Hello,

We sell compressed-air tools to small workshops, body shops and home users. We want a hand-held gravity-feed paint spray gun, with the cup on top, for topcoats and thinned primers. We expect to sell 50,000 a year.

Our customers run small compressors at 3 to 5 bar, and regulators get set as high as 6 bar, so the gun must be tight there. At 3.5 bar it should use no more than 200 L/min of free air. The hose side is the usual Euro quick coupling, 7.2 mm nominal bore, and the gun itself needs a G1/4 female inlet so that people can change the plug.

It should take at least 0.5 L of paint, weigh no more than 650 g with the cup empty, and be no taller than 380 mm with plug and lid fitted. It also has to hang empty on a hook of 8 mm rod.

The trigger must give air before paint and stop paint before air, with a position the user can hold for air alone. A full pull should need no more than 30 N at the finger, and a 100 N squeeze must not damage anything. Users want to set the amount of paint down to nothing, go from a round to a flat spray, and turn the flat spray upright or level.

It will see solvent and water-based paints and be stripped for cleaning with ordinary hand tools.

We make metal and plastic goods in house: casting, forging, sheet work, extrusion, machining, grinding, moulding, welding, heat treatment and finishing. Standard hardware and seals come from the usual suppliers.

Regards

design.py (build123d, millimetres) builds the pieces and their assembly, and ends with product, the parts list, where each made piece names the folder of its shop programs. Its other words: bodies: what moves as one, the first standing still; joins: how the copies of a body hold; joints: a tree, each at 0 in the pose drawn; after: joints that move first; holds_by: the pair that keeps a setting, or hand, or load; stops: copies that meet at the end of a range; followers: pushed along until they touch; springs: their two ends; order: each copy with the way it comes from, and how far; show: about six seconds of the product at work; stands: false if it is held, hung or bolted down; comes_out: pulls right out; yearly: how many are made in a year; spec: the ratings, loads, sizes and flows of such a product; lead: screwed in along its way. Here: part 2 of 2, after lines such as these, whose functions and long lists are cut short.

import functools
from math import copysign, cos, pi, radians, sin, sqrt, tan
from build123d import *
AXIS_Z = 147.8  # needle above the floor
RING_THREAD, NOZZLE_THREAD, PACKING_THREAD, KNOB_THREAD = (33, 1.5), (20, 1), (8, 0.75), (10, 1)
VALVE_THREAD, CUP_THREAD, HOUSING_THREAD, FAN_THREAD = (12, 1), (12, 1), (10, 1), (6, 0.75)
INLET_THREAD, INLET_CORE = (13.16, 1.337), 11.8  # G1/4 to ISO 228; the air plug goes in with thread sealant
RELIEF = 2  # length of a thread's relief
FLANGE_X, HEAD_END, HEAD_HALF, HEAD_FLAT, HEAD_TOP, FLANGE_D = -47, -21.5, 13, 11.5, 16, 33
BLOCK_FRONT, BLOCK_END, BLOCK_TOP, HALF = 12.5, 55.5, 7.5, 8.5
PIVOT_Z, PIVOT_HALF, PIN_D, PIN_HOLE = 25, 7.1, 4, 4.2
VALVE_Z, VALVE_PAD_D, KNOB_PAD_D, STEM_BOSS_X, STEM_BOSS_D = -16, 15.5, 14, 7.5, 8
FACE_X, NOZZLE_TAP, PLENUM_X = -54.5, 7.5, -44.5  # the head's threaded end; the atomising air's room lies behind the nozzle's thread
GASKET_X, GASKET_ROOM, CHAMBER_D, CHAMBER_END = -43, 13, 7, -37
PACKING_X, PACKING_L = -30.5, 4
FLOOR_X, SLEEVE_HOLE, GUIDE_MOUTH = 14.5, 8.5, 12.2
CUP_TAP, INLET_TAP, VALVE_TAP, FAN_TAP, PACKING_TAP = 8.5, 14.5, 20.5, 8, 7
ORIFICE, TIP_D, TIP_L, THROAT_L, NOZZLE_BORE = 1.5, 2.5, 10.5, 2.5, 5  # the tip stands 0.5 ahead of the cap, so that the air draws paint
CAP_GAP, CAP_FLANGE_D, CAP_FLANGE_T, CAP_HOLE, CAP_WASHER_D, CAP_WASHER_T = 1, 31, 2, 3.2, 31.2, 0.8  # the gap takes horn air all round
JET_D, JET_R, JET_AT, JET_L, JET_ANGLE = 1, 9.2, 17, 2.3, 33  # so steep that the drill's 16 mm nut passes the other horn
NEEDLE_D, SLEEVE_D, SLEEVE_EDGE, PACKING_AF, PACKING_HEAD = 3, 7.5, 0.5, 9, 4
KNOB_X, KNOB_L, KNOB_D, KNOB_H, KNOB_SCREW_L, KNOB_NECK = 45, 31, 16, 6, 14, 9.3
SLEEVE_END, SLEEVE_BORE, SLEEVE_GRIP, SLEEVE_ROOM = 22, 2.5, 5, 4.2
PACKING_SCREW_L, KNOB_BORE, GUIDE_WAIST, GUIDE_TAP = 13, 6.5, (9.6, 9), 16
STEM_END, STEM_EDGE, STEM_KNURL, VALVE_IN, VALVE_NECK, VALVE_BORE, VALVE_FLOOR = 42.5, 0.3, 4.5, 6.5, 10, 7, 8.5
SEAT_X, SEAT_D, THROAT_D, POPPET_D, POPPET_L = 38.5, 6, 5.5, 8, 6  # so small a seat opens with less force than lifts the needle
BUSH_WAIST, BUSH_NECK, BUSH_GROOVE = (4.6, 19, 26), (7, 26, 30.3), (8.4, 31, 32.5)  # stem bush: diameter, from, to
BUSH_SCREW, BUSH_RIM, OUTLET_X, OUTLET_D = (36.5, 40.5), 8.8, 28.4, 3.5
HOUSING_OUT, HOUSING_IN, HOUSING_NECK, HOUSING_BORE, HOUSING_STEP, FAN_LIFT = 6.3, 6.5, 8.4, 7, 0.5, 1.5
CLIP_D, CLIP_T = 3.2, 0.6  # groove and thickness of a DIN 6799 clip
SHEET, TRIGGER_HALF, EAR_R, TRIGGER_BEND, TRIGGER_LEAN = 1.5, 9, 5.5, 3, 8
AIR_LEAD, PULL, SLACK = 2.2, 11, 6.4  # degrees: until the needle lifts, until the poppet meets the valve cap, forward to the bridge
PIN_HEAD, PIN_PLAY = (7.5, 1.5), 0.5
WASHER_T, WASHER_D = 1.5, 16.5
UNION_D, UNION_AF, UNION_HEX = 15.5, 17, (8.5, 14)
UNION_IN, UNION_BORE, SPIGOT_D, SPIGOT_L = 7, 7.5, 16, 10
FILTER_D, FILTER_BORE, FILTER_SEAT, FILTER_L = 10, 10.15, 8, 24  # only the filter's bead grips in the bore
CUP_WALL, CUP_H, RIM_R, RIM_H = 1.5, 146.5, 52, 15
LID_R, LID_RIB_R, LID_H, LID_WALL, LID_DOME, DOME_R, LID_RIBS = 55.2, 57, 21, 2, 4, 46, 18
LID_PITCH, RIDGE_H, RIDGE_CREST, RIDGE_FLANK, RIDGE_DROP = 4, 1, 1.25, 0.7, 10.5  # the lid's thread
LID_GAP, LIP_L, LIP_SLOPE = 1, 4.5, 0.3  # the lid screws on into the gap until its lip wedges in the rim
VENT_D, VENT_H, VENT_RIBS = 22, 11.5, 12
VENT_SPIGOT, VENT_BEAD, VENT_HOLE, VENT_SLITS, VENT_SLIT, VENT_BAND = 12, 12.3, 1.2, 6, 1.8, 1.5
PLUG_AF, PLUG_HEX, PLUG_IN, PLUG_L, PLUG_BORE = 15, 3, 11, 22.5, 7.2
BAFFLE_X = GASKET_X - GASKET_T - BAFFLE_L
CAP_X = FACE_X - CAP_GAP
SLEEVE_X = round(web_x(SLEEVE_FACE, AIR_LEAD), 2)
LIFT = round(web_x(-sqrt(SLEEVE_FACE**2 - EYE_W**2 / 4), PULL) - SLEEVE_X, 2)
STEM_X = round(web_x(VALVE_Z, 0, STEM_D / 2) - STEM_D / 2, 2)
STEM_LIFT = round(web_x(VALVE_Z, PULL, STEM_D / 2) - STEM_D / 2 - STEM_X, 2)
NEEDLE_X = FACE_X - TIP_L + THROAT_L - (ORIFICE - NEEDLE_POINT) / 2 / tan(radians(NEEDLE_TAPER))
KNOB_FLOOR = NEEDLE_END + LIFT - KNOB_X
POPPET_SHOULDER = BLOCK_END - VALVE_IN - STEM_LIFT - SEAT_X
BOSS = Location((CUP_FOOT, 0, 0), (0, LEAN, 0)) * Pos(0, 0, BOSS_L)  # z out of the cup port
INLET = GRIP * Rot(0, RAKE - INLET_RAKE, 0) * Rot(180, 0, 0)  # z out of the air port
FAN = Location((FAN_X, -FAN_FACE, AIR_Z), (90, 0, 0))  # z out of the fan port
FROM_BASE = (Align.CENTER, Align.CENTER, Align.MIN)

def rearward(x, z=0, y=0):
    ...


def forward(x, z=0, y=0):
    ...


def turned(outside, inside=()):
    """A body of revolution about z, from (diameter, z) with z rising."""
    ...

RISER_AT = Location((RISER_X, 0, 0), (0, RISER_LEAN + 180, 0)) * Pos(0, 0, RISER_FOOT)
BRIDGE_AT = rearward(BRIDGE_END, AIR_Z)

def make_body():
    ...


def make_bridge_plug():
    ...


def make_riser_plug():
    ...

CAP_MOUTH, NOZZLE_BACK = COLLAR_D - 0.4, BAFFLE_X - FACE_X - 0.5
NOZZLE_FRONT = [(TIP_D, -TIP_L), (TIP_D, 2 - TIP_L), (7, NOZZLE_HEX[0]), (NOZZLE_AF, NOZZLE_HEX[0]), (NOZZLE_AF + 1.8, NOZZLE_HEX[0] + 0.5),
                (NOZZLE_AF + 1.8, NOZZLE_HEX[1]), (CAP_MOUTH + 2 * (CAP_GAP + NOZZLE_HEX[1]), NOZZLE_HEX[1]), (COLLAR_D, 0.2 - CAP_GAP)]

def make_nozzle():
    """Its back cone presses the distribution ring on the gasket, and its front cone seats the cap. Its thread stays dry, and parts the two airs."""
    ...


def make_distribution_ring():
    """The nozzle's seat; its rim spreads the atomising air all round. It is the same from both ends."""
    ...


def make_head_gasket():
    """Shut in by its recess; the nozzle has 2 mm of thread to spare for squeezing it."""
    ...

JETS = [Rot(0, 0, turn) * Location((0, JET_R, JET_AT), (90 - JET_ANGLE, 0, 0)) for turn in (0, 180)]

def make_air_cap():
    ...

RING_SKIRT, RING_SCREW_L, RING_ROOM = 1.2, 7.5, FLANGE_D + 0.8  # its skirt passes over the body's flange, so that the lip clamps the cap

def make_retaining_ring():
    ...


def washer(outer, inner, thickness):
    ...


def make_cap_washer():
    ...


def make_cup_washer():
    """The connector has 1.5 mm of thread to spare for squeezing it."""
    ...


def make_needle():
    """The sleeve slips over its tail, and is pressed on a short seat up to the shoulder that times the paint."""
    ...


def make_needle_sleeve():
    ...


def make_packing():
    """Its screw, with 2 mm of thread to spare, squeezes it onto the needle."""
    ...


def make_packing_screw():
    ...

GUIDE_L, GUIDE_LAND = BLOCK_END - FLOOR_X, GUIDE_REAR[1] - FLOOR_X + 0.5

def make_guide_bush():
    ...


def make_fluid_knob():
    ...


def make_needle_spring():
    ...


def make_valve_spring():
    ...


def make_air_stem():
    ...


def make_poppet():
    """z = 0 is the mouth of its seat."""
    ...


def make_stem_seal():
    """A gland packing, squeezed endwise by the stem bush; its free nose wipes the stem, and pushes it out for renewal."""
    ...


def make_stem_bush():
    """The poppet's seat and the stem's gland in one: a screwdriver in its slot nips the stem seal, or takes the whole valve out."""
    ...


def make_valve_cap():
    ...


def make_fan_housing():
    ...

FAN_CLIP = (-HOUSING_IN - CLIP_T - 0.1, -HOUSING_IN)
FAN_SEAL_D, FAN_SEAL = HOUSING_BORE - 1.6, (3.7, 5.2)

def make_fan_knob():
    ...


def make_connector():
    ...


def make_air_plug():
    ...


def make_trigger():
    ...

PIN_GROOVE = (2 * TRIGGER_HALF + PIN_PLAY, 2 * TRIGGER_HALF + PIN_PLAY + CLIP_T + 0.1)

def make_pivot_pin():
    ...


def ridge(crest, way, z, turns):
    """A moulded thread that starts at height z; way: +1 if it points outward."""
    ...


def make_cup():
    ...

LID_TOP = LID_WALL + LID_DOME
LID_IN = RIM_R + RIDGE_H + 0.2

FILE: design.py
def make_lid():
    """z = 0 is its ceiling over the cup's rim."""
    foot, lip, hub = LID_WALL - LID_H, RIM_R - CUP_WALL + LID_GAP * LIP_SLOPE, VENT_SPIGOT / 2
    with BuildPart() as lid:
        with BuildSketch(Plane.XZ) as side:
            with BuildLine():
                Polyline((DOME_R, LID_WALL), (LID_R - 1.1, LID_WALL), (LID_R - 0.1, LID_WALL - 1), (LID_R + 0.25, foot), (LID_IN + 0.2, foot), (LID_IN, 0),
                         (lip, 0), (lip - LIP_L * LIP_SLOPE, -LIP_L), (lip - 2.1, -LIP_L), (lip - 2.2, 0), (DOME_R - 0.5, 0))
                TangentArc((VENT_D / 2 + 1, LID_DOME), (DOME_R - 0.5, 0), tangent=(1, 0))
                Polyline((VENT_D / 2 + 1, LID_DOME), (hub + 1.6, LID_DOME), (hub + 1.5, 0), (hub, 0), (hub, LID_TOP), (VENT_D / 2 + 1, LID_TOP))
                TangentArc((VENT_D / 2 + 1, LID_TOP), (DOME_R, LID_WALL), tangent=(1, 0))
            make_face()
        revolve(axis=Axis.Z)
        with BuildSketch(Plane.XY.offset(foot)):
            with PolarLocations(LID_RIB_R - 1.4, LID_RIBS):
                SlotOverall(6, 2.8, rotation=90)
        ribs = extrude(amount=LID_H - 1, taper=1, mode=Mode.PRIVATE)
        add(ribs)
        add(ridge(LID_IN - RIDGE_H + 0.1, -1, LID_PITCH - LID_GAP - RIDGE_DROP - RIDGE_CREST - RIDGE_FLANK * (RIDGE_H - 0.3) - 0.02, 1))
    return lid.part


def make_vent_plug():
    """z = 0 lies on the lid; a bead under the lid's hub keeps it in, on legs that give to a pinch."""
    wall, spigot, bead = 1.4, VENT_SPIGOT + 0.08, -LID_TOP - 0.6
    with BuildPart() as plug:
        add(turned([(VENT_D, 0), (VENT_D - 0.4, VENT_H - 2.5), (VENT_D - 3, VENT_H - 0.8), (8, VENT_H)]))
        with BuildSketch():
            with PolarLocations(VENT_D / 2, VENT_RIBS):
                Circle(1)
        extrude(amount=VENT_H - 2.7, taper=1)
        add(turned([(VENT_D - 2 * wall, 0), (VENT_D - 2 * wall - 0.4, VENT_H - 3.2), (VENT_D - 2 * wall - 2.4, VENT_H - 2), (8, VENT_H - wall)]), mode=Mode.SUBTRACT)
        add(turned([(spigot - 0.6, bead - 1.6), (VENT_BEAD, bead), (spigot - 0.11, bead + 0.5), (spigot, 0), (spigot + 0.3, VENT_H - 1)],
                   [(spigot - 2.4, bead - 1.6), (spigot - 2.8, VENT_H - 1)]))
        Hole(VENT_HOLE / 2)
        with BuildSketch(Plane.XY.offset(bead - 1.6)):
            with PolarLocations(VENT_SPIGOT / 2, VENT_SLITS):
                Rectangle(4, VENT_SLIT)
        extrude(amount=1.6 - bead - VENT_BAND, taper=1, mode=Mode.SUBTRACT)
    return plug.part


def make_filter():
    with BuildPart() as cage:  # its mesh is left out
        foot = FILTER_D + 0.04
        ring = [(foot, 1), (FILTER_D + 0.2, 2), (foot, 3)]
        add(turned([(FILTER_D - 0.4, 0), *ring, (foot, FILTER_SEAT), (FILTER_D - 1.5, FILTER_L)],
                   [(FILTER_D - 2, 0), (FILTER_D - 3.5, FILTER_L - 1), (0, FILTER_L - 1), (0, FILTER_L)]))
        with Locations((0, 0, FILTER_SEAT + 1)):
            for turn in (0, 90):
                Box(2 * FILTER_D, 3.5, FILTER_L - FILTER_SEAT - 3, rotation=(0, 0, turn), align=FROM_BASE, mode=Mode.SUBTRACT)
    return cage.part


def o_ring(inner, cord):
    return Torus((inner + cord) / 2, cord / 2)


def make_clip():
    with BuildPart() as clip:
        add(washer(7, CLIP_D, CLIP_T))
        with Locations((3.5, 0, 0)):
            Box(7, 2.7, 2, mode=Mode.SUBTRACT)
    return clip.part


GUN = Pos(0, 0, AXIS_Z)
CUP = GUN * BOSS * Pos(0, 0, UNION_HEX[1])
LID = CUP * Pos(0, 0, CUP_H + LID_GAP)
PIN = GUN * Location((0, -TRIGGER_HALF - PIN_PLAY / 2, PIVOT_Z), (-90, 0, 0))

if __name__ == "__main__":
    clip = make_clip()
    assembly = Compound(children=[
        GUN * make_body(),  # Body-1
        GUN * BRIDGE_AT * make_bridge_plug(),  # Bridge plug-1
        GUN * RISER_AT * make_riser_plug(),  # Riser plug-1
        GUN * INLET * make_air_plug(),  # Air plug-1
        GUN * forward(GASKET_X) * make_head_gasket(),  # Head gasket-1
        GUN * rearward(BAFFLE_X) * make_distribution_ring(),  # Distribution ring-1
        GUN * rearward(FACE_X) * make_nozzle(),  # Nozzle-1
        GUN * forward(CAP_X) * make_air_cap(),  # Air cap-1
        GUN * forward(CAP_X - CAP_FLANGE_T) * make_cap_washer(),  # Cap washer-1
        GUN * forward(FLANGE_X) * make_retaining_ring(),  # Retaining ring-1
        GUN * rearward(PACKING_X) * make_packing(),  # Packing-1
        GUN * rearward(PACKING_X + PACKING_L) * make_packing_screw(),  # Packing screw-1
        GUN * rearward(FLOOR_X) * make_guide_bush(),  # Guide bush-1
        GUN * rearward(NEEDLE_X) * make_needle(),  # Needle-1
        GUN * rearward(SLEEVE_X) * make_needle_sleeve(),  # Needle sleeve-1
        GUN * rearward(SLEEVE_END) * make_needle_spring(),  # Needle spring-1
        GUN * rearward(KNOB_X) * make_fluid_knob(),  # Fluid knob-1
        GUN * rearward(0, VALVE_Z) * make_stem_seal(),  # Stem seal-1
        GUN * rearward(0, VALVE_Z) * make_stem_bush(),  # Stem bush-1
        GUN * rearward(sum(BUSH_GROOVE[1:]) / 2, VALVE_Z) * o_ring(8, 1),  # Stem bush seal-1
        GUN * rearward(STEM_X, VALVE_Z) * make_air_stem(),  # Air stem-1
        GUN * rearward(SEAT_X, VALVE_Z) * make_poppet(),  # Poppet-1
        GUN * rearward(SEAT_X + POPPET_SHOULDER, VALVE_Z) * make_valve_spring(),  # Valve spring-1
        GUN * rearward(BLOCK_END - RELIEF / 2, VALVE_Z) * o_ring(10, 1.5),  # Valve cap seal-1
        GUN * rearward(BLOCK_END, VALVE_Z) * make_valve_cap(),  # Valve cap-1
        GUN * FAN * Rot(0, 0, 30) * make_fan_housing(),  # Fan housing-1
        GUN * FAN * Pos(0, 0, -RELIEF / 2) * o_ring(8, 1.5),  # Fan housing seal-1
        GUN * FAN * make_fan_knob(),  # Fan knob-1
        GUN * FAN * Pos(0, 0, sum(FAN_SEAL) / 2) * o_ring(5, 1),  # Fan seal-1
        GUN * FAN * Pos(0, 0, FAN_CLIP[1] - CLIP_T) * clip,  # Clip-1
        GUN * Pos(0, 0, PIVOT_Z) * make_trigger(),  # Trigger-1
        PIN * make_pivot_pin(),  # Pivot pin-1
        PIN * Pos(0, 0, PIN_GROOVE[0] + 0.05) * clip,  # Clip-2
        GUN * BOSS * make_cup_washer(),  # Cup washer-1
        GUN * BOSS * make_connector(),  # Connector-1
        CUP * make_cup(),  # Cup-1
        CUP * Pos(0, 0, SPIGOT_L - FILTER_SEAT) * make_filter(),  # Filter-1
        LID * make_lid(),  # Lid-1
        LID * Pos(0, 0, LID_TOP) * make_vent_plug(),  # Vent plug-1
    ])


def at(place):
    return list((GUN * place).position)


def way(place, length=1):
    return list(Plane(place).z_dir * length)


def made(name, material, finish, *threads):
    """threads: (male, thread, from z, to z)."""
    piece = {"folder": name.lower().replace(" ", "_"), "material": material, "finish": finish}
    piece["threads"] = [{"male": male, "d": d, "pitch": pitch, "from": [0, 0, a], "to": [0, 0, b]} for male, (d, pitch), a, b in threads]
    return {name: piece}


def put(name, place, travel):
    return {"put": [name], "from": way(place), "travel": travel}


BRASS, STAINLESS, CUP_WHITE = "brass C360", "stainless steel 303", "#ece2e0 plastic"
REAR, FRONT = rearward(0), forward(0)
PORTS = [(forward(FACE_X), NOZZLE_THREAD, NOZZLE_TAP), (rearward(HEAD_END), PACKING_THREAD, PACKING_TAP), (rearward(BLOCK_END, VALVE_Z), VALVE_THREAD, VALVE_TAP),
         (BOSS, CUP_THREAD, CUP_TAP), (INLET, INLET_THREAD, INLET_TAP), (FAN, HOUSING_THREAD, FAN_TAP)]

product = {
    "name": "Gravity-feed paint spray gun",
    "yearly": 50000,
    "pieces": {
        "Body": {"folder": "body", "material": "aluminium 6061-T6", "finish": "#3b3a36 paint",
                 "threads": [{"male": thread is RING_THREAD, "d": thread[0], "pitch": thread[1], "from": list(place.position), "to": list((place * Pos(0, 0, -depth)).position)}
                             for place, thread, depth in [*PORTS, (forward(FACE_X), RING_THREAD, FLANGE_X - RELIEF - FACE_X)]]},
        **made("Bridge plug", "aluminium 6061-T6", "black anodised aluminium"),
        **made("Riser plug", "aluminium 6061-T6", "black anodised aluminium"),
        **made("Air plug", BRASS, "nickel", (True, INLET_THREAD, -PLUG_IN, -RELIEF)),
        **made("Head gasket", "acetal (POM)", "white plastic"),
        **made("Distribution ring", BRASS, "brass"),
        **made("Nozzle", BRASS, "brass", (True, NOZZLE_THREAD, NOZZLE_FRONT[-1][1], NOZZLE_BACK)),
        **made("Air cap", "aluminium A380", "nickel"),
        **made("Cap washer", "HDPE", "white plastic"),
        **made("Retaining ring", "aluminium A380", "nickel", (False, RING_THREAD, RING_SKIRT, RING_SCREW_L)),
        **made("Packing", "PTFE", "white plastic"),
        **made("Packing screw", BRASS, "nickel", (True, PACKING_THREAD, 0, PACKING_SCREW_L - PACKING_HEAD - RELIEF)),
        **made("Guide bush", BRASS, "brass", (False, KNOB_THREAD, GUIDE_L - GUIDE_TAP, GUIDE_L)),
        **made("Needle", STAINLESS, "stainless steel"),
        **made("Needle sleeve", BRASS, "brass"),
        **made("Needle spring", "stainless steel 304", "stainless steel"),
        **made("Fluid knob", BRASS, "nickel", (True, KNOB_THREAD, 0, KNOB_SCREW_L)),
        **made("Stem seal", "PTFE", "white plastic"),
        **made("Stem bush", BRASS, "brass", (True, VALVE_THREAD, *BUSH_SCREW)),
        **made("Air stem", "stainless steel 420", "stainless steel"),
        **made("Poppet", "acetal (POM)", "white plastic"),
        **made("Valve spring", "stainless steel 304", "stainless steel"),
        **made("Valve cap", BRASS, "nickel", (True, VALVE_THREAD, -VALVE_IN, -RELIEF)),
        **made("Fan housing", BRASS, "nickel", (True, HOUSING_THREAD, -HOUSING_IN, -RELIEF), (False, FAN_THREAD, -HOUSING_IN, HOUSING_STEP)),
        **made("Fan knob", BRASS, "nickel", (True, FAN_THREAD, -HOUSING_IN, HOUSING_STEP)),
        **made("Trigger", "case-hardening steel 16MnCr5", "nickel"),
        **made("Pivot pin", "cold-heading steel C10C", "nickel"),
        **made("Cup washer", "HDPE", "white plastic"),
        **made("Connector", BRASS, "nickel", (True, CUP_THREAD, -UNION_IN, WASHER_T - RELIEF)),
        **made("Cup", "PP", CUP_WHITE),
        **made("Lid", "PP", CUP_WHITE),
        **made("Vent plug", "PP", CUP_WHITE),
        "Filter": {"bought": "push-in paint strainer 10 x 24, nylon mesh", "material": "PA6", "finish": "white plastic", "grams": 1},
        # The O-rings lie in dry air, and each comes out with its fitting
        "Stem bush seal": {"bought": "ORING 8x1", "material": "rubber FKM"},
        "Valve cap seal": {"bought": "ORING 10x1.5", "material": "rubber FKM"},
        "Fan housing seal": {"bought": "ORING 8x1.5", "material": "rubber FKM"},
        "Fan seal": {"bought": "ORING 5x1", "material": "rubber FKM"},
        "Clip": {"bought": "DIN6799 3.2", "material": "stainless steel 304", "finish": "stainless steel"},
    },
    "bodies": {
        "gun": ["Body-1"], "trigger": ["Trigger-1"], "air valve": ["Air stem-1", "Poppet-1"], "needle": ["Needle-1", "Needle sleeve-1"],
        "fluid knob": ["Fluid knob-1"], "fan knob": ["Fan knob-1", "Fan seal-1", "Clip-1"],
        "ring": ["Retaining ring-1"], "cap": ["Air cap-1"], "lid": ["Lid-1", "Vent plug-1"],
    },
    # The stem is knurled under the poppet; the filter grips by its bead alone, the vent plug has a bead as well as its fit
    "joins": [["Guide bush-1", "Body-1", "press"], ["Bridge plug-1", "Body-1", "press"], ["Riser plug-1", "Body-1", "press"],
              ["Needle sleeve-1", "Needle-1", "press"], ["Poppet-1", "Air stem-1", "press"], ["Cup-1", "Connector-1", "overmould"],
              ["Filter-1", "Connector-1", "press"], ["Vent plug-1", "Lid-1", "press"]],
    "joints": [
        {"name": "trigger", "type": "hinge", "on": "gun", "moves": "trigger", "at": at(Pos(0, 0, PIVOT_Z)), "axis": [0, -1, 0], "range": [-SLACK, PULL], "holds_by": "hand"},
        {"name": "air", "type": "slide", "on": "gun", "moves": "air valve", "at": at(Pos(FLOOR_X, 0, VALVE_Z)), "axis": [1, 0, 0], "range": [0, STEM_LIFT]},
        {"name": "paint", "type": "slide", "on": "gun", "moves": "needle", "at": at(Pos(FLOOR_X, 0, 0)), "axis": [1, 0, 0], "range": [0, LIFT]},
        {"name": "fluid", "type": "screw", "on": "gun", "moves": "fluid knob", "at": at(Pos(BLOCK_END, 0, 0)), "axis": [-1, 0, 0], "pitch": KNOB_THREAD[1],
         "range": [-360 * (BLOCK_END - KNOB_X) / KNOB_THREAD[1], 360 * LIFT / KNOB_THREAD[1]], "comes_out": True, "holds_by": ["Needle spring-1", "Fluid knob-1"]},
        {"name": "fan", "type": "screw", "on": "gun", "moves": "fan knob", "at": at(FAN), "axis": way(FAN, -1), "pitch": FAN_THREAD[1],
         "range": [0, 360 * FAN_LIFT / FAN_THREAD[1]], "holds_by": ["Fan seal-1", "Fan housing-1"]},
        {"name": "ring", "type": "screw", "on": "gun", "moves": "ring", "at": at(Pos(FACE_X, 0, 0)), "axis": [-1, 0, 0], "pitch": RING_THREAD[1],
         "range": [0, 1800], "comes_out": True},
        {"name": "cap", "type": "hinge", "on": "gun", "moves": "cap", "at": at(Pos(CAP_X, 0, 0)), "axis": [-1, 0, 0], "after": {"ring": 90},
         "holds_by": ["Cap washer-1", "Air cap-1"]},
        {"name": "lid", "type": "screw", "on": "gun", "moves": "lid", "at": list(LID.position), "axis": way(LID), "pitch": LID_PITCH, "range": [0, 1080], "comes_out": True},
    ],
    "followers": [{"joint": "air", "between": ["Air stem-1", "Trigger-1"], "toward": -1},
                  {"joint": "paint", "between": ["Needle sleeve-1", "Trigger-1"], "toward": -1}],
    "stops": [{"joint": "paint", "at": 0, "between": ["Needle-1", "Nozzle-1"]},
              {"joint": "paint", "at": LIFT, "between": ["Needle-1", "Fluid knob-1"]},
              {"joint": "air", "at": 0, "between": ["Poppet-1", "Stem bush-1"]},
              {"joint": "air", "at": STEM_LIFT, "between": ["Poppet-1", "Valve cap-1"]},
              {"joint": "trigger", "at": -SLACK, "between": ["Trigger-1", "Body-1"]},
              {"joint": "trigger", "at": PULL, "between": ["Trigger-1", "Needle sleeve-1"]},
              {"joint": "fluid", "at": 360 * LIFT / KNOB_THREAD[1], "between": ["Fluid knob-1", "Needle-1"]},
              {"joint": "fan", "at": 0, "between": ["Clip-1", "Fan housing-1"]},
              {"joint": "fan", "at": 360 * FAN_LIFT / FAN_THREAD[1], "between": ["Fan knob-1", "Body-1"]}],
    "springs": [{"copy": "Needle spring-1", "from": ["needle", at(Pos(SLEEVE_END, 0, 0))], "to": ["fluid knob", at(Pos(KNOB_X + KNOB_FLOOR, 0, 0))]},
                {"copy": "Valve spring-1", "from": ["air valve", at(Pos(SEAT_X + POPPET_SHOULDER, 0, VALVE_Z))], "to": ["gun", at(Pos(BLOCK_END + VALVE_FLOOR, 0, VALVE_Z))]}],
    "order": [
        {"put": ["Body-1"]},
        put("Guide bush-1", REAR, 70), put("Bridge plug-1", REAR, 50), put("Riser plug-1", RISER_AT, 20), put("Stem seal-1", REAR, 75),
        {"group": "stem gland", "steps": [{"put": ["Stem bush-1"]}, put("Stem bush seal-1", FRONT, 20)]}, put("@stem gland", REAR, 70),
        {"group": "air valve", "steps": [{"put": ["Air stem-1"]}, put("Poppet-1", REAR, 15)]}, put("@air valve", REAR, 95),
        put("Valve spring-1", REAR, 50),
        {"group": "valve cap", "steps": [{"put": ["Valve cap-1"]}, put("Valve cap seal-1", FRONT, 12)]}, put("@valve cap", REAR, 35),
        {"put": ["Packing-1"], "path": [[22, 0, 0], [0, -30, 0]]}, {"put": ["Packing screw-1"], "path": [[16, 0, 0], [0, -30, 0]]},
        {"group": "fan valve", "steps": [{"put": ["Fan knob-1"]}, put("Fan seal-1", FAN * Rot(180, 0, 0), 20), put("Fan housing-1", FAN * Rot(180, 0, 0), 25),
                                         put("Clip-1", FRONT, 10), put("Fan housing seal-1", FAN * Rot(180, 0, 0), 15)]}, put("@fan valve", FAN, 25),
        put("Head gasket-1", FRONT, 20), put("Distribution ring-1", FRONT, 20), put("Nozzle-1", FRONT, 20),
        {"put": ["Trigger-1"], "path": [[-3.2, 0, 0], [0, 0, -45]]}, put("Pivot pin-1", FAN, 30), put("Clip-2", FRONT, 10),
        {"group": "needle", "steps": [{"put": ["Needle-1"]}, put("Needle sleeve-1", REAR, 75)]}, put("@needle", REAR, 150),
        put("Needle spring-1", REAR, 60), put("Fluid knob-1", REAR, 35),
        put("Air cap-1", FRONT, 20), put("Cap washer-1", FRONT, 25), put("Retaining ring-1", FRONT, 35), put("Air plug-1", INLET, 20),
        put("Cup washer-1", BOSS, 10),
        # The cup is moulded onto the connector, not pushed on
        {"group": "cup", "steps": [{"put": ["Connector-1"]}, put("Cup-1", BOSS, 20), put("Filter-1", BOSS, 160)]}, put("@cup", BOSS, 20),
        {"group": "lid", "steps": [{"put": ["Lid-1"]}, put("Vent plug-1", BOSS, 15)]}, {**put("@lid", BOSS, 22), "lead": LID_PITCH, "at": list(LID.position)},
    ],
    "show": [{"move": {"trigger": PULL}, "seconds": 1}, {"move": {"trigger": 0}, "seconds": 0.7}, {"move": {"fan": 480, "fluid": 540}, "seconds": 1.2},
             {"move": {"trigger": 7}, "seconds": 0.8}, {"move": {"trigger": 0}, "seconds": 0.6}, {"move": {"ring": 90}, "seconds": 0.5},
             {"move": {"cap": 90}, "seconds": 0.8}, {"move": {"ring": 0}, "seconds": 0.5}],
    "stands": False,
    "spec": {
        "size": [None, None, 345], "grams": 550, "mates": [["Body-1", "G1/4"]],
        "loads": [{"joint": "trigger", "newtons": 100}, {"in": "Body-1", "bar": 6}],
        "work": [{"drive": "trigger", "by": "finger", "out": "paint", "travel": LIFT}],
        # Horn air; atomising air as far as the cap's chamber, which it leaves by the gap round the tip; paint
        "flows": [{"of": "air", "bar": 6, "in": at(INLET * Pos(0, 0, PLUG_L - 2)), "out": at(forward(CAP_X) * JETS[0] * Pos(0, 0, -0.5)), "open": {"trigger": PULL}, "shut": {"trigger": 0}, "bore": JET_D},
                  {"of": "air", "bar": 6, "in": at(INLET * Pos(0, 0, PLUG_L - 2)), "out": at(Pos(CAP_X - 3, 0, 7.8)),
                   "open": {"trigger": PULL}, "shut": {"trigger": 0}},
                  {"of": "paint", "bar": 0.02, "in": at(BOSS * Pos(0, 0, UNION_HEX[1])), "out": at(Pos(FACE_X - TIP_L + 1.2, 0, 0)),
                   "open": {"trigger": PULL}, "shut": {"trigger": 0}, "bore": ORIFICE}],
    },
}
